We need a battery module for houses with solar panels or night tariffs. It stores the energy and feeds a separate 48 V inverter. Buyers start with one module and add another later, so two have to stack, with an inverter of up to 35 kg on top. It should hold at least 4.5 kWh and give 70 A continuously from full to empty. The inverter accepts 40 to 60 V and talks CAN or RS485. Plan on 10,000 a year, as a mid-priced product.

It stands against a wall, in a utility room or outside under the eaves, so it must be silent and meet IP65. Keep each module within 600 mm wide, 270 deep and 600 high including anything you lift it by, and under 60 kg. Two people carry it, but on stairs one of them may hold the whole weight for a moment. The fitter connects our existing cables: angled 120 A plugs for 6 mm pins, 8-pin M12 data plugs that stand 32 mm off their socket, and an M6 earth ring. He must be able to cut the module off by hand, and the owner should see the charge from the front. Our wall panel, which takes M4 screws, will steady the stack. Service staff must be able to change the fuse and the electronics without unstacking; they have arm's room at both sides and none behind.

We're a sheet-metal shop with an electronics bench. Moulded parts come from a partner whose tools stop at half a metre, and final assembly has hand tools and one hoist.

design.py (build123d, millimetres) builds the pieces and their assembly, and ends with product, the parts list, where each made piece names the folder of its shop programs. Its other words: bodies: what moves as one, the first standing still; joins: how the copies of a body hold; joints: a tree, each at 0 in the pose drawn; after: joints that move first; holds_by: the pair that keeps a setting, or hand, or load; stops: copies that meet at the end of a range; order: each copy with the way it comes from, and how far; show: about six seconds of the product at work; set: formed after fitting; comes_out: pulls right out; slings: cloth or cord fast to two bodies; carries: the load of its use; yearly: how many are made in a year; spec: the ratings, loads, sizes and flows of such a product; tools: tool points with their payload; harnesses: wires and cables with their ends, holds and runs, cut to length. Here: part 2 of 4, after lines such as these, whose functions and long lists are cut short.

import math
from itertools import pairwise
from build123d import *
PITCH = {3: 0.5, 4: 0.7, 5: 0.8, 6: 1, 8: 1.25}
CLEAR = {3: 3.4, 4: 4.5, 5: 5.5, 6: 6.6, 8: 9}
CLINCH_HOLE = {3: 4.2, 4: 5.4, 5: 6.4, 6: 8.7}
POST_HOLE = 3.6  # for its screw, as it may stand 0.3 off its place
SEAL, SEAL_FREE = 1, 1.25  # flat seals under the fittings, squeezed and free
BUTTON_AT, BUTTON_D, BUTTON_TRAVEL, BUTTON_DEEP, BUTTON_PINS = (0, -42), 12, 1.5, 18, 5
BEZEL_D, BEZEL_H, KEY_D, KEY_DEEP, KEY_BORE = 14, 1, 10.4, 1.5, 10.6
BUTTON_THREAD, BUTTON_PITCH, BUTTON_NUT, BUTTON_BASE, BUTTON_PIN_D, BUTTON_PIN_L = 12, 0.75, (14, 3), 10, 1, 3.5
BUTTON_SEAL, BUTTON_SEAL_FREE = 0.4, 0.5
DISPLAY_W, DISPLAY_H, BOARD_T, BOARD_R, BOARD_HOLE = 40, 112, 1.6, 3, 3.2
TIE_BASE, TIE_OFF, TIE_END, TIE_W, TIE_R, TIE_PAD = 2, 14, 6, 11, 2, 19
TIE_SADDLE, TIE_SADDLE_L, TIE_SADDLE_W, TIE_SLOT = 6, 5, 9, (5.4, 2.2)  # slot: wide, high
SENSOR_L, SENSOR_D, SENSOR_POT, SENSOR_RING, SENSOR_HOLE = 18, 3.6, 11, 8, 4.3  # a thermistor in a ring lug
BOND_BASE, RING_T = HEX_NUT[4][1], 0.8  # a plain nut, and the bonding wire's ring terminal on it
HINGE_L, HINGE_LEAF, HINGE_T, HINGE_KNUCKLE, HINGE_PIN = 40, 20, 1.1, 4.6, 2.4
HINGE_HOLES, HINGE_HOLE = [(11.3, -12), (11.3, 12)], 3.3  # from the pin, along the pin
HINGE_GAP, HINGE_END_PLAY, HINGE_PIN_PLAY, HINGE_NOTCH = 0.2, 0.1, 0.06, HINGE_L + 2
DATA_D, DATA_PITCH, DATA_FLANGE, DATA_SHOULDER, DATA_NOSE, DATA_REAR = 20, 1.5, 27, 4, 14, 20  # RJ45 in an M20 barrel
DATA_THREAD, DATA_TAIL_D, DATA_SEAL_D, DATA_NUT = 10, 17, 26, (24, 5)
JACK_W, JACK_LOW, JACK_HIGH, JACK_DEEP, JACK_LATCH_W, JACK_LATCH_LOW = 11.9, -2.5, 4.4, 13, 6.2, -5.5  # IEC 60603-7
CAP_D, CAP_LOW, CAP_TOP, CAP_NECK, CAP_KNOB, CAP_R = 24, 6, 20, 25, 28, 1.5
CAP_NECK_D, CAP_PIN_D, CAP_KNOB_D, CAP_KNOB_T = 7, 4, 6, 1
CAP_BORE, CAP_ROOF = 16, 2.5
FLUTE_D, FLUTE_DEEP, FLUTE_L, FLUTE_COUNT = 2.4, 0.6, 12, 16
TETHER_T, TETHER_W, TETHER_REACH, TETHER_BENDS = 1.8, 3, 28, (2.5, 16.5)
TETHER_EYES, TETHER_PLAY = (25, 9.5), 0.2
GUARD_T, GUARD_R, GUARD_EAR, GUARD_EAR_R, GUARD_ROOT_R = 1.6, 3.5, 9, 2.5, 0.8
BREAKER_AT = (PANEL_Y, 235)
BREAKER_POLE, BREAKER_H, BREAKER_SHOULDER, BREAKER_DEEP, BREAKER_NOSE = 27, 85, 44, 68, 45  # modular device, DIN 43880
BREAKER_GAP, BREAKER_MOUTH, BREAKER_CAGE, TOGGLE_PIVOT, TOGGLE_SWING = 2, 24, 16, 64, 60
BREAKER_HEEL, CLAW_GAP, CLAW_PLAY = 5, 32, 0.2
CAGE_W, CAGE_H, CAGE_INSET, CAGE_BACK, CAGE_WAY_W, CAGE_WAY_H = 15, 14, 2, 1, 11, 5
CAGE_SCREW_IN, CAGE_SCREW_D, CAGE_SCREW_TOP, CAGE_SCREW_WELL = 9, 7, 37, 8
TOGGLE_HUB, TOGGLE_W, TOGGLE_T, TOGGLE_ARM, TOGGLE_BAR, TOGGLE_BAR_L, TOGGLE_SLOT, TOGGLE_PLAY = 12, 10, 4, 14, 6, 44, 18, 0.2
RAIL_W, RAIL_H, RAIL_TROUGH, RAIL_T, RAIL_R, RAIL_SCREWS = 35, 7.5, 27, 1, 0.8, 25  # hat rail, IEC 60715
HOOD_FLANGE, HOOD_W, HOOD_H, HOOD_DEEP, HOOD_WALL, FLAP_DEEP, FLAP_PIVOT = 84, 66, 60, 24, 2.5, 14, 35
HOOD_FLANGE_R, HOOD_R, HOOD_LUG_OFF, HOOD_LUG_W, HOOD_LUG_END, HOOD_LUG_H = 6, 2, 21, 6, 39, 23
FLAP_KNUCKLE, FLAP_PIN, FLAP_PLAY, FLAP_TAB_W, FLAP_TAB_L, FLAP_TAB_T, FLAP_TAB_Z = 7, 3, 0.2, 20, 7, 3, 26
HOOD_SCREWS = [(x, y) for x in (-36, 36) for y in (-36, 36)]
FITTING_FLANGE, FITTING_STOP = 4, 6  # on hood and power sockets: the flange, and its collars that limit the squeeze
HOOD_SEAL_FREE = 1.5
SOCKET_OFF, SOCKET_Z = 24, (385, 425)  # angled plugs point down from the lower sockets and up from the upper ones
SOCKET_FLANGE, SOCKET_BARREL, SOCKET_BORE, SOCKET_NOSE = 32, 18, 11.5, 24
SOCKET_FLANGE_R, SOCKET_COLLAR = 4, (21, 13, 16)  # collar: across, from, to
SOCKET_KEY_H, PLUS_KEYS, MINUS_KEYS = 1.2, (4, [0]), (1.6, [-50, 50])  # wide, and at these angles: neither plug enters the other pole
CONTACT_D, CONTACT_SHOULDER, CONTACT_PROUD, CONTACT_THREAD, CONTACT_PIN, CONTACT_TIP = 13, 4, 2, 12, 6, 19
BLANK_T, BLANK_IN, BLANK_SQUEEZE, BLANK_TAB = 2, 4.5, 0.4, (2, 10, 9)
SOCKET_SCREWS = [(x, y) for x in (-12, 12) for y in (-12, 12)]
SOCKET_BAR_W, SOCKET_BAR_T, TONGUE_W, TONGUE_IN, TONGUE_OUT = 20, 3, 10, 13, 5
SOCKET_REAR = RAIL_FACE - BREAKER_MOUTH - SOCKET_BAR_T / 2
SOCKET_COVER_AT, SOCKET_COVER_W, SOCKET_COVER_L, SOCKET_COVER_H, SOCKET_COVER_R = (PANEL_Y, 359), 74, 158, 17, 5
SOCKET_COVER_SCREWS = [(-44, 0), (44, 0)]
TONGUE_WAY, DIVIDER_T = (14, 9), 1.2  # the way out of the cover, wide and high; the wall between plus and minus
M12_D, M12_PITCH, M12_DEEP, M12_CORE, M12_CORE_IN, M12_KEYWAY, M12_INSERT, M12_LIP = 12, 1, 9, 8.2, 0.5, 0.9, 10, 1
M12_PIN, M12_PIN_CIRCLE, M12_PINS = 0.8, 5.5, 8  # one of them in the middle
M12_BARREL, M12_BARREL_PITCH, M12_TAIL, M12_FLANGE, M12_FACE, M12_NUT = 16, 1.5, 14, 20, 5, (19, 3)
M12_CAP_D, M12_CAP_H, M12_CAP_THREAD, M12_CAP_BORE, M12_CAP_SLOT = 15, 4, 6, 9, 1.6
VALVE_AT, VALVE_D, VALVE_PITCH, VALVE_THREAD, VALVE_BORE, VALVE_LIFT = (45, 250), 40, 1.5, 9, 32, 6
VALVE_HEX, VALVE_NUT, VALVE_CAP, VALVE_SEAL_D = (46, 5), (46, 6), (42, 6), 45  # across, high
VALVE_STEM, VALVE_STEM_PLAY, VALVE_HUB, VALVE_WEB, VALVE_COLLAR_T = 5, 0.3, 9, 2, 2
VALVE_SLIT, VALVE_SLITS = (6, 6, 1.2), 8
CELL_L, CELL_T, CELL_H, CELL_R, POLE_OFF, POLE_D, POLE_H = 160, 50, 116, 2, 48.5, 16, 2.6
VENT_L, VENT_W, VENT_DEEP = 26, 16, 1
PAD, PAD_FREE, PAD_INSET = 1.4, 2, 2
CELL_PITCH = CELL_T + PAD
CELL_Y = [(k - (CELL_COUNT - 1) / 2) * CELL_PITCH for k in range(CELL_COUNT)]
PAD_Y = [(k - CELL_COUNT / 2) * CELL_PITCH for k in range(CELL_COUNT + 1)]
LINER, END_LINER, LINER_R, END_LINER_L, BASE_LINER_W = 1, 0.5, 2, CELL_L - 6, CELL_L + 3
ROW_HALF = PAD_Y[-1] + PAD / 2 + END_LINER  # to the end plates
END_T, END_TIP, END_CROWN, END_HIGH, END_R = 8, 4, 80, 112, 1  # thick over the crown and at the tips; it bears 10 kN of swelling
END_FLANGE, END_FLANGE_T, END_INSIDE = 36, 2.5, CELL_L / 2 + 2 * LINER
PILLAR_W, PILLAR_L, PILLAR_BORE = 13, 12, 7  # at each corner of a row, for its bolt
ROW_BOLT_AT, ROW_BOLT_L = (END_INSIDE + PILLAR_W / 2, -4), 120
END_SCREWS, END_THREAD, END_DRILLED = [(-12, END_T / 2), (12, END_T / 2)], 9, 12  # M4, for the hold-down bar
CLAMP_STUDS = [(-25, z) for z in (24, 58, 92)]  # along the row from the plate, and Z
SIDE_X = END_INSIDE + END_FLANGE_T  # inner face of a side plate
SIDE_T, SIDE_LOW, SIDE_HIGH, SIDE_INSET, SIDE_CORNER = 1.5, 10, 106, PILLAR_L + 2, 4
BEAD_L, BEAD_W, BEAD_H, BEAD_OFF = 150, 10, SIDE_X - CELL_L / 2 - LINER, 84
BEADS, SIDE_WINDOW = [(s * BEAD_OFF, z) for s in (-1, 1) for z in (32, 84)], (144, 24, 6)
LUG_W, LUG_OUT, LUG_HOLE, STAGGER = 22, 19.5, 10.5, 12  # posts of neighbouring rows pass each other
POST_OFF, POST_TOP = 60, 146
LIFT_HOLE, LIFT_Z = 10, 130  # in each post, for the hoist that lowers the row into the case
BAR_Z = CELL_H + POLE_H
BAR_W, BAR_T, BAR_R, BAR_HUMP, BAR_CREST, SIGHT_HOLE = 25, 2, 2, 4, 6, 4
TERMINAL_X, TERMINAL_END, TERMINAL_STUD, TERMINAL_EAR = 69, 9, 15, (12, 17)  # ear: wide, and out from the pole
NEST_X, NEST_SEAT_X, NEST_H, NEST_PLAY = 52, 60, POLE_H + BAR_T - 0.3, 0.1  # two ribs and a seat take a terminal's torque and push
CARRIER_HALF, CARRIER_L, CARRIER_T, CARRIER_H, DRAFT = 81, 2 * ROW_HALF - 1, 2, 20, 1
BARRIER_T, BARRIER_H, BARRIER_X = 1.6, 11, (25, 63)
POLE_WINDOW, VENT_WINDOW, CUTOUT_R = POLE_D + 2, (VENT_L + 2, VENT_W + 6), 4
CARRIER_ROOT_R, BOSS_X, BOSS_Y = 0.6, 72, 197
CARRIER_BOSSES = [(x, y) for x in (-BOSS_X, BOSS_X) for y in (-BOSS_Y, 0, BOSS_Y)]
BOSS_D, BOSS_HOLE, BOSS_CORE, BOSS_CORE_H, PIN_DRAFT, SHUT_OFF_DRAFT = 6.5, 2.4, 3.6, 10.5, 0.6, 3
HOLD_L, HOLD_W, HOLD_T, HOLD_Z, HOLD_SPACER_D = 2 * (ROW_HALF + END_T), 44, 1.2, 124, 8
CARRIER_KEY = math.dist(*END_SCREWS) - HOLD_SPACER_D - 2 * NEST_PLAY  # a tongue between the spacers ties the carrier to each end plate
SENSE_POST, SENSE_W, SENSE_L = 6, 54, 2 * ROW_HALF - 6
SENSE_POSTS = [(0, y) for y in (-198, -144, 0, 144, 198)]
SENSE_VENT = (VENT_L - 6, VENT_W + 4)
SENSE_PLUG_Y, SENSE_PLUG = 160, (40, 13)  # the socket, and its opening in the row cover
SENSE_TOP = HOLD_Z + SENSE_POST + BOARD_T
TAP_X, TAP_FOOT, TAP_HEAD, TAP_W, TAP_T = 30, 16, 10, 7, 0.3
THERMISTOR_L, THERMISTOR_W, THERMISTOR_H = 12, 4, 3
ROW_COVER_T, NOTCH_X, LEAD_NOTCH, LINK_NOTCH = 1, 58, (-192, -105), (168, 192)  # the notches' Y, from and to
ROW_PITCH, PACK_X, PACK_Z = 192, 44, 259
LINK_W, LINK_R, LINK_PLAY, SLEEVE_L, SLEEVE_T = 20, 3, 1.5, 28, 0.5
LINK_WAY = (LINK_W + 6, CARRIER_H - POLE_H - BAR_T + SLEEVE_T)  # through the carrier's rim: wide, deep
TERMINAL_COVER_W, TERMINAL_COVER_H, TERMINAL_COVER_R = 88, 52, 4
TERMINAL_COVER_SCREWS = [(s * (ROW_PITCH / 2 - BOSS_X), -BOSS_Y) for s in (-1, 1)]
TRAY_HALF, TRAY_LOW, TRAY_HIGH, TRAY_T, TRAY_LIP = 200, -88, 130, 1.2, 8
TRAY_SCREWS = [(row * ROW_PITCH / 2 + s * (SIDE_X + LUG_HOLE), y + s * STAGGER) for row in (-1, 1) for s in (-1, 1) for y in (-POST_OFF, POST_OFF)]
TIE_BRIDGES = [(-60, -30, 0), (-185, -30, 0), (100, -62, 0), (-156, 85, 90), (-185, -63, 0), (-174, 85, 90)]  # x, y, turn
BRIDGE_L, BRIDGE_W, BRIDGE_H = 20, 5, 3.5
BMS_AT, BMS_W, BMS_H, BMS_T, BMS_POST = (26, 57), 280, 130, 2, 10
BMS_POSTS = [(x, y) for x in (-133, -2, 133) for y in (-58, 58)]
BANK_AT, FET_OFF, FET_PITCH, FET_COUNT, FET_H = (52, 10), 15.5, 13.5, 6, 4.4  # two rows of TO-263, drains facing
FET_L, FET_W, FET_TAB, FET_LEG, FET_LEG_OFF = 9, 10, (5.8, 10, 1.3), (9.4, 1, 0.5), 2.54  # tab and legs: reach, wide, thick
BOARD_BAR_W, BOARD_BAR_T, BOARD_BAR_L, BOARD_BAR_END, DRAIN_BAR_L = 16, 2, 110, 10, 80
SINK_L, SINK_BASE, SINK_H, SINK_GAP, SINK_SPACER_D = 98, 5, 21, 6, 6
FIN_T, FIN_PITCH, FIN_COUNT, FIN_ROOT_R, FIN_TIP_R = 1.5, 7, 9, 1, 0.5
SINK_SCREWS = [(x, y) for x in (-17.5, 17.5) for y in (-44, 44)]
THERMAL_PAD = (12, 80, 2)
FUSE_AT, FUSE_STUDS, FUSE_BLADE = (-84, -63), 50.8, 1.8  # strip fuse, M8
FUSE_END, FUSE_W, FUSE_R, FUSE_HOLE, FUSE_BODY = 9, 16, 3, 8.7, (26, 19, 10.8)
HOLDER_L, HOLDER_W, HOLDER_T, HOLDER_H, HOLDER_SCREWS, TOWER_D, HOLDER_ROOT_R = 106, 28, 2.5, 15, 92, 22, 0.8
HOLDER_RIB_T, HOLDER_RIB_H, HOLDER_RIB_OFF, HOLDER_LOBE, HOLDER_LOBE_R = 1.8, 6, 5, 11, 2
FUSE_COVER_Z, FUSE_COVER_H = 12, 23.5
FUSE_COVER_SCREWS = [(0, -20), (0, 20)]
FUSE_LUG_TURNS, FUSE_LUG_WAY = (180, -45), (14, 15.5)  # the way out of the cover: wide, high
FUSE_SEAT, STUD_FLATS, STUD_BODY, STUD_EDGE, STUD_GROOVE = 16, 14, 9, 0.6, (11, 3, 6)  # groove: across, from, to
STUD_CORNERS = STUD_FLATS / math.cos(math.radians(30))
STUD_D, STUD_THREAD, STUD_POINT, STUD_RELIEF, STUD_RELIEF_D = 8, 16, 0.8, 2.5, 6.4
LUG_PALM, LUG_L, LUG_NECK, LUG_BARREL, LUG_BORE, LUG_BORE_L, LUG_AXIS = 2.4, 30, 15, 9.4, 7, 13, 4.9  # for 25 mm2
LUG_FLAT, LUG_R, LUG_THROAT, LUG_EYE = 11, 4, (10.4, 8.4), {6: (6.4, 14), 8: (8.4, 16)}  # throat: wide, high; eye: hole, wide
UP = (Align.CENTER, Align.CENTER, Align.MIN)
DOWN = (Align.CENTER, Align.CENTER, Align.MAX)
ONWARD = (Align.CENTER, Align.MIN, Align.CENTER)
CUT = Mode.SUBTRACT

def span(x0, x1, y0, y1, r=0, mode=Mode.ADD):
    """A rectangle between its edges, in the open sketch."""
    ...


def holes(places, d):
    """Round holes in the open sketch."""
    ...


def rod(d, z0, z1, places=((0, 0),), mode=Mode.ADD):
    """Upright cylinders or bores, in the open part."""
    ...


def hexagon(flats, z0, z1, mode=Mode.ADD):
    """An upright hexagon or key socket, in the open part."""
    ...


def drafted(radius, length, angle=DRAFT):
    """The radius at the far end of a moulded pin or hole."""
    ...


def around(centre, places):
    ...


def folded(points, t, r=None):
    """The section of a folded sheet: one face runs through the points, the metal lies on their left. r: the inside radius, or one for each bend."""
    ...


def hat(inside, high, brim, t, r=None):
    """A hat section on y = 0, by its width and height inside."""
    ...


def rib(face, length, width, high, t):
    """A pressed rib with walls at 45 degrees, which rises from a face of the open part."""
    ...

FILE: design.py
def make_breaker_rail():
    """Hat rail 35 x 7.5 to IEC 60715; the lips' face lies on z = 0."""
    with BuildPart() as rail:
        with BuildSketch(Plane.YZ):
            add(hat(RAIL_TROUGH - 2 * RAIL_T, RAIL_H - RAIL_T, (RAIL_W - RAIL_TROUGH) / 2, RAIL_T, RAIL_R))
        extrude(amount=BREAKER_POLE, both=True)
        rod(CLINCH_HOLE[4], 0, RAIL_H, [(s * RAIL_SCREWS / 2, 0) for s in (-1, 1)], CUT)
    return rail.part


def make_socket_bar():
    """Joins the two sockets of one polarity; its tongue enters the breaker, whose middle is the origin."""
    pole, tip = BREAKER_POLE / 2, BREAKER_H / 2 - TONGUE_IN
    low, high = (z - BREAKER_AT[1] for z in SOCKET_Z)
    neck, inner, outer = BREAKER_H / 2 + TONGUE_OUT, SOCKET_OFF - SOCKET_BAR_W / 2, SOCKET_OFF + SOCKET_BAR_W / 2
    left, right, end = pole - TONGUE_W / 2, pole + TONGUE_W / 2, high + SOCKET_BAR_W / 2
    flare = neck + outer - right
    with BuildPart() as bar:
        with BuildSketch() as outline:
            Polygon((left, tip), (right, tip), (right, neck), (outer, flare), (outer, end), (inner, end), (inner, flare + inner - left), (left, flare), align=None)
            fillet(outline.vertices(), BAR_R)
            holes([(SOCKET_OFF, low), (SOCKET_OFF, high)], CLEAR[6])
        extrude(amount=SOCKET_BAR_T / 2, both=True)
    return bar.part


def socket_hood(wall):
    """The room under the socket cover, with a wall of this thickness."""
    with BuildPart(mode=Mode.PRIVATE) as hood:
        with BuildSketch():
            RectangleRounded(SOCKET_COVER_W + 2 * wall, SOCKET_COVER_L + 2 * wall, SOCKET_COVER_R + wall)
        extrude(amount=SOCKET_COVER_H - GUARD_T + wall, taper=DRAFT)
        fillet(hood.edges().group_by(Axis.Z)[-1], GUARD_R - GUARD_T + wall)
    return hood.part


def make_socket_cover():
    """Parts and covers the socket bars, which other modules keep live with the breaker off. Its rim lies on z = 0."""
    with BuildPart() as cover:
        add(socket_hood(GUARD_T))
        with BuildSketch():
            RectangleRounded(math.dist(*SOCKET_COVER_SCREWS) + GUARD_EAR, GUARD_EAR, GUARD_EAR_R)
            holes(SOCKET_COVER_SCREWS, POST_HOLE)
        extrude(amount=GUARD_T)
        fillet(cover.edges(Select.NEW).filter_by(Axis.Y).group_by(Axis.Z)[-1], GUARD_ROOT_R)
        with BuildPart(mode=CUT) as rooms:
            add(socket_hood(0))
            with BuildSketch():
                Rectangle(DIVIDER_T, 2 * SOCKET_COVER_L)
            extrude(amount=SOCKET_COVER_H, taper=-PIN_DRAFT, mode=CUT)
            fillet(rooms.edges(Select.NEW).filter_by_position(Axis.Z, GUARD_T, SOCKET_COVER_H), GUARD_ROOT_R)
        with BuildSketch(Plane.XZ) as ways:
            with GridLocations(BREAKER_POLE, 0, 2, 1):
                Trapezoid(*TONGUE_WAY, 90 - SHUT_OFF_DRAFT, align=(Align.CENTER, Align.MIN))
            fillet(ways.vertices().group_by(Axis.Y)[-1], GUARD_T)
        extrude(amount=SOCKET_COVER_L, mode=CUT)
    return cover.part


# ======== Cell row

def make_cell():
    with BuildPart() as cell:
        Box(CELL_L, CELL_T, CELL_H, align=UP)
        fillet(cell.edges().filter_by(Axis.Z), CELL_R)
        with BuildSketch(Plane.XY.offset(CELL_H)):
            SlotOverall(VENT_L, VENT_W)
        extrude(amount=-VENT_DEEP, mode=CUT)
    return cell.part


def make_cell_poles():
    with BuildPart() as poles:
        rod(POLE_D, CELL_H, BAR_Z, [(-POLE_OFF, 0), (POLE_OFF, 0)])
    return poles.part


def cut_sheet(length, width, t):
    with BuildPart(mode=Mode.PRIVATE) as sheet:
        with BuildSketch():
            RectangleRounded(length, width, LINER_R)
        extrude(amount=t / 2, both=True)
    return sheet.part


def make_cell_pad():
    return cut_sheet(CELL_L - 2 * PAD_INSET, CELL_H - 2 * PAD_INSET, PAD_FREE)


def make_end_liner():
    return cut_sheet(END_LINER_L, CELL_H, END_LINER)


def make_side_liner():
    return cut_sheet(2 * ROW_HALF - END_LINER, CELL_H, LINER)


def make_base_liner():
    return cut_sheet(BASE_LINER_W, 2 * ROW_HALF, LINER)


def make_end_plate():
    """An extrusion along z. The face that presses on the cells lies on y = 0."""
    tip, (bolt_x, bolt_y) = END_INSIDE + PILLAR_W, ROW_BOLT_AT
    half = [(END_INSIDE, 0), (END_INSIDE, -END_FLANGE), (SIDE_X, -END_FLANGE), (SIDE_X, -PILLAR_L), (tip, -PILLAR_L), (tip, END_TIP), (END_CROWN / 2, END_T)]
    with BuildPart() as plate:
        with BuildSketch(Plane.XY.offset(-LINER)) as profile:
            Polygon(*half, *[(-x, y) for x, y in reversed(half)], align=None)
            fillet(profile.vertices(), END_R)
            holes([(s * bolt_x, bolt_y) for s in (-1, 1)], PILLAR_BORE)
        extrude(amount=END_HIGH + LINER)
        rod(4, END_HIGH - END_THREAD, END_HIGH, END_SCREWS, CUT)
        rod(4 - PITCH[4], END_HIGH - END_DRILLED, END_HIGH, END_SCREWS, CUT)
        with BuildSketch(Plane.YZ):
            with Locations(*CLAMP_STUDS):
                Circle(5 / 2)
        extrude(amount=SIDE_X, both=True, mode=CUT)
    return plate.part


def make_side_plate():
    """Ties the end plates; its posts carry the tray. The inner face lies on x = 0."""
    posts = [STAGGER - POST_OFF, STAGGER + POST_OFF]
    with BuildPart() as plate:
        with BuildSketch(Plane.YZ) as outline:
            span(SIDE_INSET - ROW_HALF, ROW_HALF - SIDE_INSET, SIDE_LOW, SIDE_HIGH)
            chamfer(outline.vertices(), SIDE_CORNER)
            holes([(s * (ROW_HALF + y), z) for s in (-1, 1) for y, z in CLAMP_STUDS], CLEAR[5])
            with Locations(*[(s * BEAD_OFF, (SIDE_LOW + SIDE_HIGH) / 2) for s in (-1, 1)]):
                RectangleRounded(*SIDE_WINDOW, mode=CUT)
        extrude(amount=SIDE_T)
        with BuildSketch(*[Plane.XZ.offset(-y) for y in posts]):
            add(folded([(LUG_OUT, POST_TOP), (0, POST_TOP), (0, SIDE_HIGH)], SIDE_T))
        extrude(amount=LUG_W / 2, both=True)
        for y, z in BEADS:  # these bear on the side liner
            rib(Plane((0, y, z), x_dir=(0, 1, 0), z_dir=(-1, 0, 0)), BEAD_L, BEAD_W, BEAD_H, SIDE_T)
        with BuildSketch(Plane.YZ):
            with Locations(*[(y, LIFT_Z) for y in posts]):
                Circle(LIFT_HOLE / 2)
        extrude(amount=SIDE_T, mode=CUT)
        rod(CLINCH_HOLE[4], POST_TOP - SIDE_T, POST_TOP, [(LUG_HOLE, y) for y in posts], CUT)
    return plate.part


def busbar_carrier(link_y):
    """The rim is open only for the row link, so it stands whole between the pack's two poles."""
    half, wall, nest = CARRIER_L / 2, CARRIER_T, BAR_W / 2 + NEST_PLAY
    inner, outer = BARRIER_X
    with BuildPart(mode=Mode.PRIVATE) as carrier:
        with BuildSketch():
            Rectangle(2 * CARRIER_HALF, CARRIER_L)
            RectangleRounded(CARRIER_KEY, HOLD_L, LINER_R)
            holes([(s * POLE_OFF, y) for s in (-1, 1) for y in CELL_Y], POLE_WINDOW)
            with Locations(*[(0, y) for y in CELL_Y]):
                RectangleRounded(*VENT_WINDOW, CUTOUT_R, mode=CUT)
        extrude(amount=wall)
        for s in (-1, 1):
            with BuildSketch(Plane.XY.offset(wall)):  # rim
                span(s * (inner - wall / 2), s * CARRIER_HALF, -half, half)
                span(0, s * (CARRIER_HALF - wall), wall - half, half - wall, 2 * CARRIER_ROOT_R, CUT)
            extrude(amount=CARRIER_H - wall, taper=DRAFT)
            with BuildSketch(Plane.XY.offset(wall)) as barriers:  # beside the hold-down bar and between the cell bars
                span(s * (inner - BARRIER_T / 2), s * (inner + BARRIER_T / 2), wall / 2 - half, half - wall / 2)
                for y in PAD_Y[1:-1:2] if s > 0 else PAD_Y[2:-1:2]:
                    span(s * inner, s * outer, y - BARRIER_T / 2, y + BARRIER_T / 2)
                fillet(barriers.vertices().filter_by(lambda v: abs(v.X) < outer - 1 and abs(v.Y) < CELL_Y[-1]), 2 * CARRIER_ROOT_R)
            extrude(amount=BARRIER_H - wall, taper=DRAFT)
        with BuildSketch(Plane.XY.offset(wall)):  # a nest for each terminal bar
            for y in (CELL_Y[0], CELL_Y[-1]):
                span(NEST_X, CARRIER_HALF - wall / 2, y - nest - wall, y + nest + wall)
                span(0, CARRIER_HALF, y - nest, y + nest, mode=CUT)
        extrude(amount=NEST_H - wall, taper=DRAFT)
        with BuildSketch(Plane.XY.offset(wall)):
            with Locations(*CARRIER_BOSSES):
                Circle(BOSS_D / 2)
        extrude(amount=CARRIER_H - wall, taper=DRAFT)
        fillet(carrier.edges().filter_by(Plane.XY).filter_by_position(Axis.Z, wall, wall).filter_by(lambda edge: edge.is_interior), CARRIER_ROOT_R)
        with BuildSketch(Plane.XY.offset(wall)):  # the nests' seats, level with the poles
            for y in (CELL_Y[0], CELL_Y[-1]):
                span(NEST_SEAT_X, CARRIER_HALF - wall / 2, y - nest - wall / 2, y + nest + wall / 2)
        extrude(amount=POLE_H - wall, taper=DRAFT)
        with Locations(*[(x, y, CARRIER_H) for x, y in CARRIER_BOSSES]):
            Cone(drafted(BOSS_HOLE / 2, CARRIER_H - BOSS_CORE_H, PIN_DRAFT), BOSS_HOLE / 2, CARRIER_H - BOSS_CORE_H, align=DOWN, mode=CUT)
        with Locations(*CARRIER_BOSSES):  # cored from below
            Cone(BOSS_CORE / 2, drafted(BOSS_CORE / 2, BOSS_CORE_H), BOSS_CORE_H, align=UP, mode=CUT)
        with BuildSketch(Plane.YZ.offset(CARRIER_HALF)):
            with Locations((link_y, CARRIER_H)):
                Trapezoid(*LINK_WAY, 90 - SHUT_OFF_DRAFT, rotation=180, align=(Align.CENTER, Align.MIN))
        extrude(amount=-wall, mode=CUT)
    return carrier.part


def make_left_busbar_carrier():
    return busbar_carrier(CELL_Y[-1])


def make_right_busbar_carrier():
    return busbar_carrier(CELL_Y[0])


def make_cell_bar():
    end, x = CELL_PITCH / 2 + BAR_W / 2, BAR_CREST / 2
    with BuildPart() as bar:
        with BuildSketch(Plane.YZ):  # the hump gives as the cells swell
            add(folded([(-end, 0), (-x - BAR_HUMP, 0), (-x, BAR_HUMP), (x, BAR_HUMP), (x + BAR_HUMP, 0), (end, 0)], BAR_T))
        extrude(amount=BAR_W / 2, both=True)
        rod(SIGHT_HOLE, 0, BAR_T, [(0, s * CELL_PITCH / 2) for s in (-1, 1)], CUT)
    return bar.part


def make_terminal_bar():
    """The pole lies at the origin; the sense tab is welded to an ear."""
    stud, (ear_w, ear_l) = TERMINAL_X - POLE_OFF, TERMINAL_EAR
    with BuildPart() as bar:
        with BuildSketch() as outline:
            span(-BAR_W / 2, stud + TERMINAL_END, -BAR_W / 2, BAR_W / 2)
            span(-BAR_W / 2, ear_w - BAR_W / 2, 0, ear_l)
            fillet(outline.vertices(), BAR_R)
            holes([(0, 0)], SIGHT_HOLE)
            holes([(stud, 0)], 6)
        extrude(amount=BAR_T)
    return bar.part


def make_row_link():
    x = ROW_PITCH / 2 - TERMINAL_X
    with BuildPart() as link:
        with BuildSketch():
            RectangleRounded(2 * x + LINK_W, LINK_W, LINK_R)
            with Locations((-x, 0), (x, 0)):
                SlotOverall(CLEAR[6] + LINK_PLAY, CLEAR[6], mode=CUT)
        extrude(amount=BAR_T)
    return link.part


def make_link_sleeve():
    with BuildPart() as sleeve:
        with BuildSketch(Plane.YZ):
            RectangleRounded(LINK_W + 2 * SLEEVE_T, BAR_T + 2 * SLEEVE_T, SLEEVE_T)
            Rectangle(LINK_W, BAR_T, mode=CUT)
        extrude(amount=SLEEVE_L / 2, both=True)
    return sleeve.part


def make_hold_down_bar():
    """Keeps carrier and cells from rising. The web's underside lies on z = 0."""
    x, low = HOLD_W / 2, CELL_H + CARRIER_T - HOLD_Z
    with BuildPart() as bar:
        with BuildSketch(Plane.XZ):
            add(folded([(x, low), (x, HOLD_T), (-x, HOLD_T), (-x, low)], HOLD_T))
        extrude(amount=HOLD_L / 2, both=True)
        with BuildSketch():
            with Locations(*[(0, y) for y in CELL_Y]):
                SlotOverall(VENT_L, VENT_W)
            with Locations(*[(u, s * HOLD_L / 2) for s in (-1, 1) for u, _ in END_SCREWS]):  # open, as the end plates bow with the cells
                SlotCenterToCenter(END_T, CLEAR[4], rotation=90)
        extrude(amount=HOLD_T, mode=CUT)
        rod(CLINCH_HOLE[3], 0, HOLD_T, SENSE_POSTS, CUT)
    return bar.part


def sensing_board():
    with BuildPart(mode=Mode.PRIVATE) as board:
        with BuildSketch():
            RectangleRounded(SENSE_W, SENSE_L, BOARD_R)
            with Locations(*[(0, y) for y in CELL_Y]):
                RectangleRounded(*SENSE_VENT, CUTOUT_R, mode=CUT)
            holes(SENSE_POSTS, BOARD_HOLE)
        extrude(amount=BOARD_T)
    return board.part


def make_left_sensing_board():
    """Cells 9 to 16, and the supply of the management board."""
    return sensing_board()


def make_right_sensing_board():
    """Cells 1 to 8; its socket is at the other end, as the row is turned round."""
    return sensing_board()


def make_sense_tab():
    rise = SENSE_TOP - BAR_Z - BAR_T
    with BuildPart() as tab:
        with BuildSketch(Plane.XZ):
            add(folded([(-TAP_HEAD, rise), (0, rise), (0, 0), (TAP_FOOT, 0)], TAP_T, 2 * TAP_T))
        extrude(amount=TAP_W / 2, both=True)
    return tab.part


def make_row_cover():
    with BuildPart() as cover:
        with BuildSketch():
            RectangleRounded(2 * CARRIER_HALF, CARRIER_L, LINER_R)
            for notch in (LEAD_NOTCH, LINK_NOTCH):
                span(NOTCH_X, CARRIER_HALF + 2 * CUTOUT_R, *notch, CUTOUT_R, CUT)
            with Locations((0, SENSE_PLUG_Y)):
                RectangleRounded(*SENSE_PLUG, LINER_R, mode=CUT)
            with Locations(*[(0, y) for y in CELL_Y]):  # vent gas
                SlotOverall(VENT_L, VENT_W, mode=CUT)
            holes(CARRIER_BOSSES, CLEAR[3])
        extrude(amount=ROW_COVER_T / 2, both=True)
    return cover.part


def make_terminal_cover():
    """One keeps tools from the pack's two unfused poles, and one from the row link."""
    with BuildPart() as cover:
        with BuildSketch():
            span(-TERMINAL_COVER_W / 2, TERMINAL_COVER_W / 2, -ROW_HALF, TERMINAL_COVER_H - ROW_HALF, TERMINAL_COVER_R)
            holes(TERMINAL_COVER_SCREWS, CLEAR[3])
        extrude(amount=ROW_COVER_T)
    return cover.part


def make_thermistor():
    with BuildPart() as sensor:
        Box(THERMISTOR_L, THERMISTOR_W, THERMISTOR_H, align=UP)
        fillet(sensor.edges().filter_by(Axis.X).group_by(Axis.Z)[-1], 1.2)
    return sensor.part


# ======== Management tray

def make_bms_tray():
    x = BRIDGE_L / 2
    with BuildPart() as tray:
        with BuildSketch(Plane.YZ):
            add(folded([(TRAY_HIGH, TRAY_T - TRAY_LIP), (TRAY_HIGH, TRAY_T), (TRAY_LOW, TRAY_T), (TRAY_LOW, TRAY_T - TRAY_LIP)], TRAY_T))
        extrude(amount=TRAY_HALF, both=True)
        for z, mode in ((TRAY_T, Mode.ADD), (0, CUT)):  # bridges for cable ties
            with BuildSketch(*[Plane(Pos(u, v, z) * Rot(0, 0, turn) * Rot(90, 0, 0)) for u, v, turn in TIE_BRIDGES]):
                Polygon((-x, 0), (x, 0), (x - BRIDGE_H, BRIDGE_H), (BRIDGE_H - x, BRIDGE_H), align=None)
            extrude(amount=BRIDGE_W / 2, both=True, mode=mode)
        rod(CLEAR[5], 0, TRAY_T, TRAY_SCREWS, CUT)  # M4, with room for the play between the rows
        rod(CLINCH_HOLE[3], 0, TRAY_T, around(BMS_AT, BMS_POSTS), CUT)
        rod(CLINCH_HOLE[4], 0, TRAY_T, around(FUSE_AT, HOLDER_HOLES), CUT)
    return tray.part


def make_bms_board():
    with BuildPart() as board:
        with BuildSketch():
            RectangleRounded(BMS_W, BMS_H, BOARD_R)
            holes([*BMS_POSTS, *around(BANK_AT, SINK_SCREWS)], BOARD_HOLE)
        extrude(amount=BMS_T)
    return board.part


def make_board_bar():
    with BuildPart() as bar:
        with BuildSketch():
            span(-BOARD_BAR_W / 2, BOARD_BAR_W / 2, -BOARD_BAR_END, BOARD_BAR_L - BOARD_BAR_END, BAR_R)
            holes([(0, 0)], 6)
        extrude(amount=BOARD_BAR_T)
    return bar.part


def make_drain_bar():
    with BuildPart() as bar:
        with BuildSketch():
            RectangleRounded(BOARD_BAR_W, DRAIN_BAR_L, BAR_R)
        extrude(amount=BOARD_BAR_T)
    return bar.part


def make_mosfet():
    """TO-263: the drain tab points to -x, gate and source to +x."""
    with BuildPart() as fet:
        Box(FET_L, FET_W, FET_H, align=UP)
        Box(*FET_TAB, align=(Align.MAX, Align.CENTER, Align.MIN))
        with Locations((0, -FET_LEG_OFF), (0, FET_LEG_OFF)):
            Box(*FET_LEG, align=(Align.MIN, Align.CENTER, Align.MIN))
    return fet.part


def make_thermal_pad():
    return cut_sheet(*THERMAL_PAD)


def make_heat_sink():
    half = ((FIN_COUNT - 1) * FIN_PITCH + FIN_T) / 2
    with BuildPart() as sink:
        with BuildSketch(Plane.XZ) as profile:
            span(-half, half, 0, SINK_BASE)
            with GridLocations(FIN_PITCH, 0, FIN_COUNT, 1):
                Rectangle(FIN_T, SINK_H, align=(Align.CENTER, Align.MIN))
            fillet(profile.vertices().group_by(Axis.Y)[1], FIN_ROOT_R)
            for level in (0, -1):
                fillet(profile.vertices().group_by(Axis.Y)[level], FIN_TIP_R)
        extrude(amount=SINK_L / 2, both=True)
        rod(3, 0, SINK_BASE, SINK_SCREWS, CUT)
    return sink.part


def make_fuse_stud():
    """Lug and fuse blade are clamped on the hexagon's face, z = 0, so no plastic lies in the joint."""
    groove, top, low = STUD_GROOVE
    with BuildPart() as stud:
        rod(STUD_CORNERS + STUD_EDGE, -STUD_BODY, 0)
        chamfer(stud.edges().filter_by(GeomType.CIRCLE), 1.5 * STUD_EDGE)
        hexagon(STUD_FLATS, -STUD_BODY, 0, Mode.INTERSECT)
        rod(2 * STUD_FLATS, -low, -top, mode=CUT)  # the groove keys it into the holder
        rod(groove, -low, -top)
        rod(STUD_RELIEF_D, 0, STUD_RELIEF)
        rod(STUD_D, STUD_RELIEF, STUD_THREAD)
        chamfer(stud.edges().sort_by(Axis.Z)[-1], STUD_POINT)
    return stud.part


def make_fuse_holder():
    with BuildPart() as holder:
        with BuildSketch() as outline:  # a lobe for each screw of the cover
            SlotOverall(HOLDER_L, HOLDER_W)
            SlotCenterPoint((0, 0), FUSE_COVER_SCREWS[-1], HOLDER_LOBE)
            fillet(outline.vertices().sort_by_distance((0, 0, 0))[:4], HOLDER_LOBE_R)
            holes(HOLDER_HOLES, CLEAR[4])
        extrude(amount=HOLDER_T)
        for places, d, top in ((FUSE_POSTS, TOWER_D, HOLDER_H), (FUSE_COVER_SCREWS, BOSS_D, FUSE_COVER_Z)):
            with BuildSketch(Plane.XY.offset(HOLDER_T)):
                with Locations(*places):
                    Circle(d / 2)
            extrude(amount=top - HOLDER_T, taper=DRAFT)
        with BuildSketch(Plane.XY.offset(HOLDER_T)):  # ribs between the towers
            with Locations((0, -HOLDER_RIB_OFF), (0, HOLDER_RIB_OFF)):
                Rectangle(FUSE_STUDS, HOLDER_RIB_T)
        extrude(amount=HOLDER_RIB_H, taper=DRAFT)
        fillet(holder.edges().filter_by(GeomType.PARABOLA), 2 * HOLDER_ROOT_R)  # where they meet the towers
        with BuildSketch():
            with Locations(*FUSE_POSTS):
                Circle(TOWER_D / 2 - HOLDER_T)
        extrude(amount=FUSE_SEAT - STUD_BODY - HOLDER_T, taper=DRAFT, mode=CUT)
        fillet(holder.edges().filter_by(Plane.XY).filter_by_position(Axis.Z, 0, HOLDER_RIB_H).filter_by(lambda edge: edge.is_interior), HOLDER_ROOT_R)
        with Locations(*FUSE_COVER_SCREWS):
            Cone(drafted(BOSS_HOLE / 2, FUSE_COVER_Z, PIN_DRAFT), BOSS_HOLE / 2, FUSE_COVER_Z, align=UP, mode=CUT)
        stud = make_fuse_stud()
        with Locations(*[(x, y, FUSE_SEAT) for x, y in FUSE_POSTS]):
            add(stud, mode=CUT)
    return holder.part


def fuse_hood(wall):
    """The room under the fuse cover, with a wall of this thickness."""
    with BuildPart(mode=Mode.PRIVATE) as hood:
        with BuildSketch():
            SlotCenterToCenter(FUSE_STUDS, HOLDER_W + 2 * wall)
        extrude(amount=FUSE_COVER_H - GUARD_T + wall, taper=DRAFT)
        fillet(hood.edges().group_by(Axis.Z)[-1], GUARD_R - GUARD_T + wall)
    return hood.part


def make_fuse_cover():
    """Keeps tools and the steel lid from the fuse, which is live with the breaker off. Its rim lies on z = 0."""
    wide, high = FUSE_LUG_WAY
    with BuildPart() as cover:
        add(fuse_hood(GUARD_T))
        with BuildSketch():
            RectangleRounded(GUARD_EAR, math.dist(*FUSE_COVER_SCREWS) + GUARD_EAR, GUARD_EAR_R)
            holes(FUSE_COVER_SCREWS, CLEAR[3])
        extrude(amount=GUARD_T)
        fillet(cover.edges(Select.NEW).filter_by(Axis.X).group_by(Axis.Z)[-1], GUARD_ROOT_R)
        add(fuse_hood(0), mode=CUT)
        with BuildSketch():
            with Locations(*[Location(post, turn) for post, turn in zip(FUSE_POSTS, FUSE_LUG_TURNS)]):
                span(0, LUG_L, -wide / 2, wide / 2)
        extrude(amount=high, taper=SHUT_OFF_DRAFT, mode=CUT)
    return cover.part


def make_fuse():
    with BuildPart() as fuse:
        with BuildSketch():
            RectangleRounded(FUSE_STUDS + 2 * FUSE_END, FUSE_W, FUSE_R)
            holes(FUSE_POSTS, FUSE_HOLE)
        extrude(amount=FUSE_BLADE)
        with Locations((0, 0, FUSE_BLADE / 2)):
            Box(*FUSE_BODY)
    return fuse.part


def cable_lug(d):
    """The barrel points to +x."""
    (hole, palm), (wide, high) = LUG_EYE[d], LUG_THROAT
    with BuildPart(mode=Mode.PRIVATE) as lug:
        with BuildSketch():
            span(-palm / 2, LUG_FLAT, -palm / 2, palm / 2)
            holes([(0, 0)], hole)
        extrude(amount=LUG_PALM)
        fillet(lug.edges().filter_by(Axis.Z).group_by(Axis.X)[0], LUG_R)
        with BuildSketch(Plane.XZ):
            Polygon((LUG_FLAT, 0), (LUG_NECK, 0), (LUG_NECK, high), (LUG_FLAT, LUG_PALM), align=None)
        extrude(amount=wide / 2, both=True)
        with Locations(Location((LUG_L, 0, LUG_AXIS), (0, 90, 0))):
            Cylinder(LUG_BARREL / 2, LUG_L - LUG_NECK, align=DOWN)
            Cylinder(LUG_BORE / 2, LUG_BORE_L, align=DOWN, mode=CUT)
    return lug.part


def make_cable_lug():
    return cable_lug(6)


def make_fuse_lug():
    return cable_lug(STUD_D)


def make_lug_sleeve():
    return ring(LUG_BARREL, LUG_BARREL + 2 * SLEEVE_T, LUG_L - LUG_NECK)


# ======== Bought fittings: the case's outer face lies on z = 0, and +z points out

def at_cages(inset, z):
    """The breaker's four terminals, this far in from its ends; +y points out of each."""
    return Locations(*[Rot(0, 0, turn) * Pos(s * BREAKER_POLE / 2, BREAKER_H / 2 - inset, z) for turn in (0, 180) for s in (-1, 1)])

def make_breaker():
    """Two poles on a 35 mm rail along x, whose face lies on z = 0."""
    width = 2 * BREAKER_POLE
    with BuildPart() as breaker:
        Box(width, BREAKER_H, BREAKER_SHOULDER, align=UP)
        Box(width, BREAKER_NOSE, BREAKER_DEEP, align=UP)
        Box(width, BREAKER_H, BREAKER_HEEL, align=DOWN)
        Box(width, RAIL_W + CLAW_PLAY, RAIL_T + CLAW_PLAY, align=DOWN, mode=CUT)
        Box(width, CLAW_GAP, BREAKER_HEEL, align=DOWN, mode=CUT)
        with BuildSketch(Plane.XY.offset(TOGGLE_PIVOT - (TOGGLE_HUB + TOGGLE_PLAY) / 2)):
            with GridLocations(BREAKER_POLE, 0, 2, 1):
                Rectangle(TOGGLE_W + 2 * TOGGLE_PLAY, TOGGLE_SLOT)
        extrude(amount=TOGGLE_HUB, mode=CUT)
        with at_cages(BREAKER_CAGE, BREAKER_MOUTH):
            Box(CAGE_W, BREAKER_CAGE, CAGE_H, align=ONWARD, mode=CUT)
        with at_cages(CAGE_SCREW_IN, BREAKER_MOUTH):
            Cylinder(CAGE_SCREW_WELL / 2, BREAKER_SHOULDER - BREAKER_MOUTH, align=UP, mode=CUT)
    return breaker.part


def make_breaker_terminals():
    """Four cage clamps: the upper two are shut on the socket bars, the lower two take the leads."""
    with BuildPart() as cages:
        with at_cages(BREAKER_CAGE, BREAKER_MOUTH):
            Box(CAGE_W, BREAKER_CAGE - CAGE_INSET, CAGE_H, align=ONWARD)
        with at_cages(CAGE_SCREW_IN, BREAKER_MOUTH):
            Cylinder(CAGE_SCREW_D / 2, CAGE_SCREW_TOP - BREAKER_MOUTH, align=UP)
        ways = at_cages(BREAKER_CAGE - CAGE_BACK, BREAKER_MOUTH).locations
        for pair, high in ((ways[:2], SOCKET_BAR_T), (ways[2:], CAGE_WAY_H)):
            with Locations(*pair):
                Box(CAGE_WAY_W, BREAKER_CAGE, high, align=ONWARD, mode=CUT)
    return cages.part


def make_breaker_toggle():
    with BuildPart() as toggle:
        with BuildSketch(*[Plane.YZ.offset(s * BREAKER_POLE / 2) for s in (-1, 1)]):
            Circle(TOGGLE_HUB / 2)
            span(-TOGGLE_T / 2, TOGGLE_T / 2, 0, TOGGLE_ARM)
        extrude(amount=TOGGLE_W / 2, both=True)
        with BuildSketch(Plane.YZ):
            with Locations((0, TOGGLE_ARM)):
                RectangleRounded(TOGGLE_BAR, TOGGLE_BAR, TOGGLE_BAR / 4)
        extrude(amount=TOGGLE_BAR_L / 2, both=True)
    return toggle.part


def flat_seal(outline, screws, t):
    with BuildPart(mode=Mode.PRIVATE) as seal:
        extrude(outline, amount=t)
        rod(FITTING_STOP, 0, t, screws, CUT)
    return seal.part


def sealed_flange(outline, screws):
    """A flange that stands on a collar at each screw, in the open part."""
    extrude(Plane.XY.offset(SEAL) * outline, amount=FITTING_FLANGE)
    rod(FITTING_STOP, 0, SEAL, screws)
    rod(CLEAR[3], 0, SEAL + FITTING_FLANGE, screws, CUT)


def hood_outline(wall, mode=Mode.ADD):
    """The breaker window's opening with a wall of this thickness, in the open sketch."""
    RectangleRounded(HOOD_W - 2 * (HOOD_WALL - wall), HOOD_H - 2 * (HOOD_WALL - wall), HOOD_R + wall, mode=mode)


def hood_flange():
    with BuildSketch(mode=Mode.PRIVATE) as flange:
        RectangleRounded(HOOD_FLANGE, HOOD_FLANGE, HOOD_FLANGE_R)
        hood_outline(0, CUT)
    return flange.sketch


def make_breaker_hood():
    with BuildPart() as hood:
        sealed_flange(hood_flange(), HOOD_SCREWS)
        with BuildSketch(Plane.XY.offset(SEAL)):
            hood_outline(HOOD_WALL)
            hood_outline(0, CUT)
        extrude(amount=HOOD_DEEP - SEAL)
        with BuildSketch(*[Plane.YZ.offset(s * HOOD_LUG_OFF) for s in (-1, 1)]):  # hinge lugs
            span(HOOD_H / 2, HOOD_LUG_END, SEAL, HOOD_LUG_H)
            with Locations((FLAP_PIVOT, HOOD_DEEP)):
                Circle(FLAP_KNUCKLE / 2)
        extrude(amount=HOOD_LUG_W / 2, both=True)
        with Locations(Location((0, FLAP_PIVOT, HOOD_DEEP), (0, 90, 0))):
            Cylinder(FLAP_PIN / 2, 2 * HOOD_LUG_OFF + HOOD_LUG_W)
    return hood.part


def make_breaker_flap():
    with BuildPart() as flap:
        with BuildSketch(Plane.XY.offset(HOOD_DEEP)):
            hood_outline(HOOD_WALL)
        extrude(amount=FLAP_DEEP)
        fillet(flap.edges().group_by(Axis.Z)[-1], HOOD_R)
        with BuildSketch(Plane.XY.offset(HOOD_DEEP)):
            hood_outline(0)
        extrude(amount=FLAP_DEEP - HOOD_WALL, mode=CUT)
        with BuildSketch(Plane.YZ):
            span(HOOD_H / 2, FLAP_PIVOT, HOOD_DEEP, HOOD_DEEP + FLAP_TAB_T)
            with Locations((FLAP_PIVOT, HOOD_DEEP)):
                Circle(FLAP_KNUCKLE / 2)
                Circle((FLAP_PIN + FLAP_PLAY) / 2, mode=CUT)
        extrude(amount=HOOD_LUG_OFF - HOOD_LUG_W / 2 - FLAP_PLAY, both=True)
        with Locations((0, -(HOOD_H + FLAP_TAB_L) / 2, FLAP_TAB_Z)):  # finger tab
            Box(FLAP_TAB_W, FLAP_TAB_L, FLAP_TAB_T, align=UP)
    return flap.part


def make_hood_seal():
    return flat_seal(hood_flange(), HOOD_SCREWS, HOOD_SEAL_FREE)


def socket_flange():
    with BuildSketch(mode=Mode.PRIVATE) as flange:
        RectangleRounded(SOCKET_FLANGE, SOCKET_FLANGE, SOCKET_FLANGE_R)
        holes([(0, 0)], SOCKET_BARREL)
    return flange.sketch


def power_socket(key_w, key_angles):
    collar, low, high = SOCKET_COLLAR
    with BuildPart(mode=Mode.PRIVATE) as socket:
        sealed_flange(socket_flange(), SOCKET_SCREWS)
        rod(SOCKET_BARREL, CONTACT_PROUD - SOCKET_REAR, SOCKET_NOSE)
        rod(collar, low, high)  # for the plug's latch
        with Locations(*[Location((0, 0, (high + SOCKET_NOSE) / 2), angle) for angle in key_angles]):
            Box(key_w, SOCKET_BARREL / 2 + SOCKET_KEY_H, SOCKET_NOSE - high, align=ONWARD)
        rod(SOCKET_BORE, CONTACT_SHOULDER, SOCKET_NOSE, mode=CUT)
        rod(CONTACT_D, -SOCKET_REAR, CONTACT_SHOULDER, mode=CUT)
    return socket.part


def make_positive_socket():
    return power_socket(*PLUS_KEYS)


def make_negative_socket():
    return power_socket(*MINUS_KEYS)


def make_socket_contact():
    with BuildPart() as contact:
        rod(CONTACT_D, -SOCKET_REAR, CONTACT_SHOULDER)
        rod(CONTACT_PIN, CONTACT_SHOULDER, CONTACT_TIP)
        fillet(contact.edges().sort_by(Axis.Z)[-1], CONTACT_PIN / 4)
        rod(6, -SOCKET_REAR, CONTACT_THREAD - SOCKET_REAR, mode=CUT)
    return contact.part


def make_socket_plug():
    """Keeps a socket tight until its cable is fitted."""
    with BuildPart() as plug:
        rod(SOCKET_BARREL, SOCKET_NOSE, SOCKET_NOSE + BLANK_T)
        fillet(plug.edges().sort_by(Axis.Z)[-1], 0.4 * BLANK_T)
        rod(SOCKET_BORE + BLANK_SQUEEZE, SOCKET_NOSE - BLANK_IN, SOCKET_NOSE)
        with Locations((0, 0, SOCKET_NOSE)):  # pull tab
            Box(*BLANK_TAB, align=UP)
    return plug.part


def make_socket_seal():
    return flat_seal(socket_flange(), SOCKET_SCREWS, SEAL_FREE)


def make_data_socket():
    with BuildPart() as socket:
        rod(DATA_FLANGE, SEAL, DATA_SHOULDER)
        rod(DATA_D, -DATA_THREAD, DATA_NOSE)
        rod(DATA_TAIL_D, -DATA_REAR, 0)
        with BuildSketch(Plane.XY.offset(DATA_NOSE)):  # RJ45 jack, IEC 60603-7
            span(-JACK_W / 2, JACK_W / 2, JACK_LOW, JACK_HIGH)
            span(-JACK_LATCH_W / 2, JACK_LATCH_W / 2, JACK_LATCH_LOW, 0)
        extrude(amount=-JACK_DEEP, mode=CUT)
    return socket.part


def ring(bore, across, t):
    with BuildPart(mode=Mode.PRIVATE) as part:
        rod(across, 0, t)
        rod(bore, 0, t, mode=CUT)
    return part.part


def hex_head(flats, high):
    with BuildPart(mode=Mode.PRIVATE) as head:
        rod(1.16 * flats, 0, high)
        chamfer(head.edges().filter_by(GeomType.CIRCLE), min(0.08 * flats, high / 4))
        hexagon(flats, 0, high, Mode.INTERSECT)
    return head.part


def plain_nut(d, flats, high):
    with BuildPart(mode=Mode.PRIVATE) as nut:
        add(hex_head(flats, high))
        rod(d, 0, high, mode=CUT)
    return nut.part


def make_data_socket_seal():
    return ring(DATA_D, DATA_SEAL_D, SEAL_FREE)


def make_data_socket_nut():
    return plain_nut(DATA_D, *DATA_NUT)


def make_port_cap():
    with BuildPart() as cap:
        rod(CAP_D, CAP_LOW, CAP_TOP)
        fillet(cap.edges().sort_by(Axis.Z)[-1], CAP_R)
        with BuildSketch(Plane.XY.offset(CAP_LOW)):
            with PolarLocations((CAP_D + FLUTE_D) / 2 - FLUTE_DEEP, FLUTE_COUNT):
                Circle(FLUTE_D / 2)
        extrude(amount=FLUTE_L, mode=CUT)
        rod(CAP_NECK_D, CAP_TOP, CAP_NECK)
        rod(CAP_PIN_D, CAP_NECK, CAP_KNOB)
        rod(CAP_KNOB_D, CAP_KNOB - CAP_KNOB_T, CAP_KNOB)
        rod(DATA_D, CAP_LOW, DATA_NOSE + SEAL, mode=CUT)
        rod(CAP_BORE, DATA_NOSE, CAP_TOP - CAP_ROOF, mode=CUT)
    return cap.part


def make_cap_seal():
    return ring(CAP_BORE, DATA_D, SEAL_FREE)


def make_cap_tether():
    top = CAP_NECK + TETHER_T
    with BuildPart() as tether:
        with BuildSketch(Plane.XZ):
            add(folded([(CAP_D / 2, DATA_SHOULDER), (TETHER_REACH, DATA_SHOULDER), (TETHER_REACH, top), (CAP_KNOB_D / 2, top)], TETHER_T, TETHER_BENDS))
        extrude(amount=TETHER_W / 2, both=True)
        for z, neck, across in zip((DATA_SHOULDER, CAP_NECK), (DATA_D, CAP_PIN_D), TETHER_EYES):
            add(Pos(0, 0, z) * ring(neck + TETHER_PLAY, across, TETHER_T))
    return tether.part


def make_link_socket():
    with BuildPart() as socket:
        rod(M12_FLANGE, SEAL, M12_FACE)
        chamfer(socket.edges().sort_by(Axis.Z)[-1], M12_CORE_IN)
        rod(M12_BARREL, -M12_TAIL, SEAL)
        rod(M12_D, M12_FACE - M12_DEEP, M12_FACE, mode=CUT)
        rod(M12_CORE, -M12_TAIL, 0, mode=CUT)
        hexagon(M12_INSERT, M12_LIP - M12_TAIL, M12_FACE - M12_DEEP - M12_LIP, CUT)
    return socket.part


def make_link_insert():
    floor = M12_FACE - M12_DEEP
    with BuildPart() as insert:
        rod(M12_CORE, -M12_TAIL, M12_FACE - M12_CORE_IN)
        hexagon(M12_INSERT, M12_LIP - M12_TAIL, floor - M12_LIP)
        with BuildSketch(Plane.XY.offset(floor)):
            Circle(M12_PIN / 2)
            with PolarLocations(M12_PIN_CIRCLE / 2, M12_PINS - 1, -90):
                Circle(M12_PIN / 2)
            with Locations((0, M12_CORE / 2)):
                Circle(M12_KEYWAY / 2)
        extrude(amount=M12_DEEP, mode=CUT)
    return insert.part


def make_link_socket_seal():
    return ring(M12_BARREL, M12_FLANGE, SEAL_FREE)


def make_link_socket_nut():
    return plain_nut(M12_BARREL, *M12_NUT)


def make_link_cap():
    """Keeps a link socket tight until its cable is fitted. Its head bears on z = 0."""
    with BuildPart() as cap:
        rod(M12_CAP_D, 0, M12_CAP_H)
        fillet(cap.edges().sort_by(Axis.Z)[-1], M12_CAP_H / 4)
        rod(M12_D, -M12_CAP_THREAD, 0)
        rod(M12_CAP_BORE, -M12_CAP_THREAD, 0, mode=CUT)
        with Locations((0, 0, M12_CAP_H)):
            Box(M12_CAP_D, M12_CAP_SLOT, M12_CAP_SLOT, align=DOWN, mode=CUT)
    return cap.part


def make_link_cap_seal():
    return ring(M12_D, M12_CAP_D, SEAL_FREE)


def make_relief_valve():
    flats, seat = VALVE_HEX
    with BuildPart() as valve:
        hexagon(flats, SEAL, seat)
        rod(VALVE_D, -VALVE_THREAD, SEAL)
        rod(VALVE_BORE, -VALVE_THREAD, seat, mode=CUT)
        with BuildSketch():  # a web carries the guide of the stem
            Rectangle(VALVE_WEB, (VALVE_BORE + VALVE_D) / 2)
            Circle(VALVE_HUB / 2)
            holes([(0, 0)], VALVE_STEM + VALVE_STEM_PLAY)
        extrude(amount=seat)
    return valve.part


def make_relief_cap():
    # The closing spring and the membrane behind the slits are left off
    (across, high), seat = VALVE_CAP, VALVE_HEX[1]
    with BuildPart() as cap:
        rod(across, seat, seat + high)
        fillet(cap.edges().sort_by(Axis.Z)[-1], high / 3)
        with Locations((0, 0, seat + high / 2)):
            with PolarLocations(across / 2, VALVE_SLITS):
                Box(*VALVE_SLIT, mode=CUT)
        rod(VALVE_STEM, -VALVE_LIFT, seat)
        rod(VALVE_HUB, -VALVE_LIFT - VALVE_COLLAR_T, -VALVE_LIFT)
    return cap.part


def make_relief_seal():
    return ring(VALVE_D, VALVE_SEAL_D, SEAL_FREE)


def make_relief_nut():
    return plain_nut(VALVE_D, *VALVE_NUT)


def make_button_body():
    """The bezel seats on z = 0."""
    with BuildPart() as body:
        rod(BEZEL_D, 0, BEZEL_H)
        chamfer(body.edges().sort_by(Axis.Z)[-1], BEZEL_H / 2)
        rod(BUTTON_D, -BUTTON_THREAD, 0)
        rod(BUTTON_BASE, -BUTTON_DEEP, 0)
        rod(BUTTON_PIN_D, -BUTTON_DEEP - BUTTON_PIN_L, 0, [(s * BUTTON_PINS / 2, 0) for s in (-1, 1)])
        rod(KEY_BORE, -KEY_DEEP - BUTTON_TRAVEL, BEZEL_H, mode=CUT)
    return body.part


def make_button():
    with BuildPart() as button:
        rod(KEY_D, -KEY_DEEP, BEZEL_H)
        fillet(button.edges().sort_by(Axis.Z)[-1], 0.3 * BEZEL_H)
    return button.part


def make_button_seal():
    return ring(BUTTON_D, BEZEL_D, BUTTON_SEAL_FREE)


def make_button_nut():
    return plain_nut(BUTTON_D, *BUTTON_NUT)


def hinge_leaf(knuckles):
    """The pin is the z axis, and the leaf points to +x with its back to +y."""
    r, pitch = HINGE_KNUCKLE / 2, HINGE_L / 3
    with BuildPart(mode=Mode.PRIVATE) as leaf:
        with BuildSketch(Plane.XZ.offset(-r)):
            span(r + HINGE_GAP, HINGE_LEAF, -HINGE_L / 2, HINGE_L / 2)
            holes(HINGE_HOLES, HINGE_HOLE)
        extrude(amount=HINGE_T)
        with BuildSketch(*[Plane.XY.offset(k * pitch) for k in knuckles]):
            Circle(r)
            span(0, r + HINGE_GAP, r - HINGE_T, r)
        extrude(amount=(pitch - HINGE_END_PLAY) / 2, both=True)
    return leaf.part


def make_hinge_fixed_leaf():
    with BuildPart() as leaf:
        add(hinge_leaf((-1, 1)))
        Cylinder(HINGE_PIN / 2, HINGE_L)
    return leaf.part


def make_hinge_moving_leaf():
    with BuildPart() as leaf:
        add(hinge_leaf((0,)))
        Cylinder((HINGE_PIN + HINGE_PIN_PLAY) / 2, HINGE_L, mode=CUT)
    return leaf.part


def tie_saddle(x):
    """The tie passes under it along x, in the open part."""
    with Locations((x, 0, TIE_BASE)):
        Box(TIE_SADDLE_L, TIE_SADDLE_W, TIE_SADDLE - TIE_BASE, align=UP)
        Box(TIE_SADDLE_L, *TIE_SLOT, align=UP, mode=CUT)


def make_tie_mount():
    with BuildPart() as mount:
        with BuildSketch():
            span(-TIE_END, TIE_OFF + TIE_END, -TIE_W / 2, TIE_W / 2, TIE_R)
            holes([(0, 0)], CLEAR[4])
        extrude(amount=TIE_BASE)
        tie_saddle(TIE_OFF)
    return mount.part


def make_tie_pad():
    with BuildPart() as pad:
        with BuildSketch():
            RectangleRounded(TIE_PAD, TIE_PAD, TIE_R)
        extrude(amount=TIE_BASE)
        tie_saddle(0)
    return pad.part


def make_case_sensor():
    with BuildPart() as sensor:
        with BuildSketch():
            Circle(SENSOR_RING / 2)
            span(0, SENSOR_L / 2, -SENSOR_D / 2, SENSOR_D / 2)
            holes([(0, 0)], SENSOR_HOLE)
        extrude(amount=RING_T)
        with BuildSketch(Plane.YZ.offset(SENSOR_L)):
            span(-SENSOR_D / 2, SENSOR_D / 2, 0, SENSOR_D, 1.5)
        extrude(amount=-SENSOR_POT)
    return sensor.part
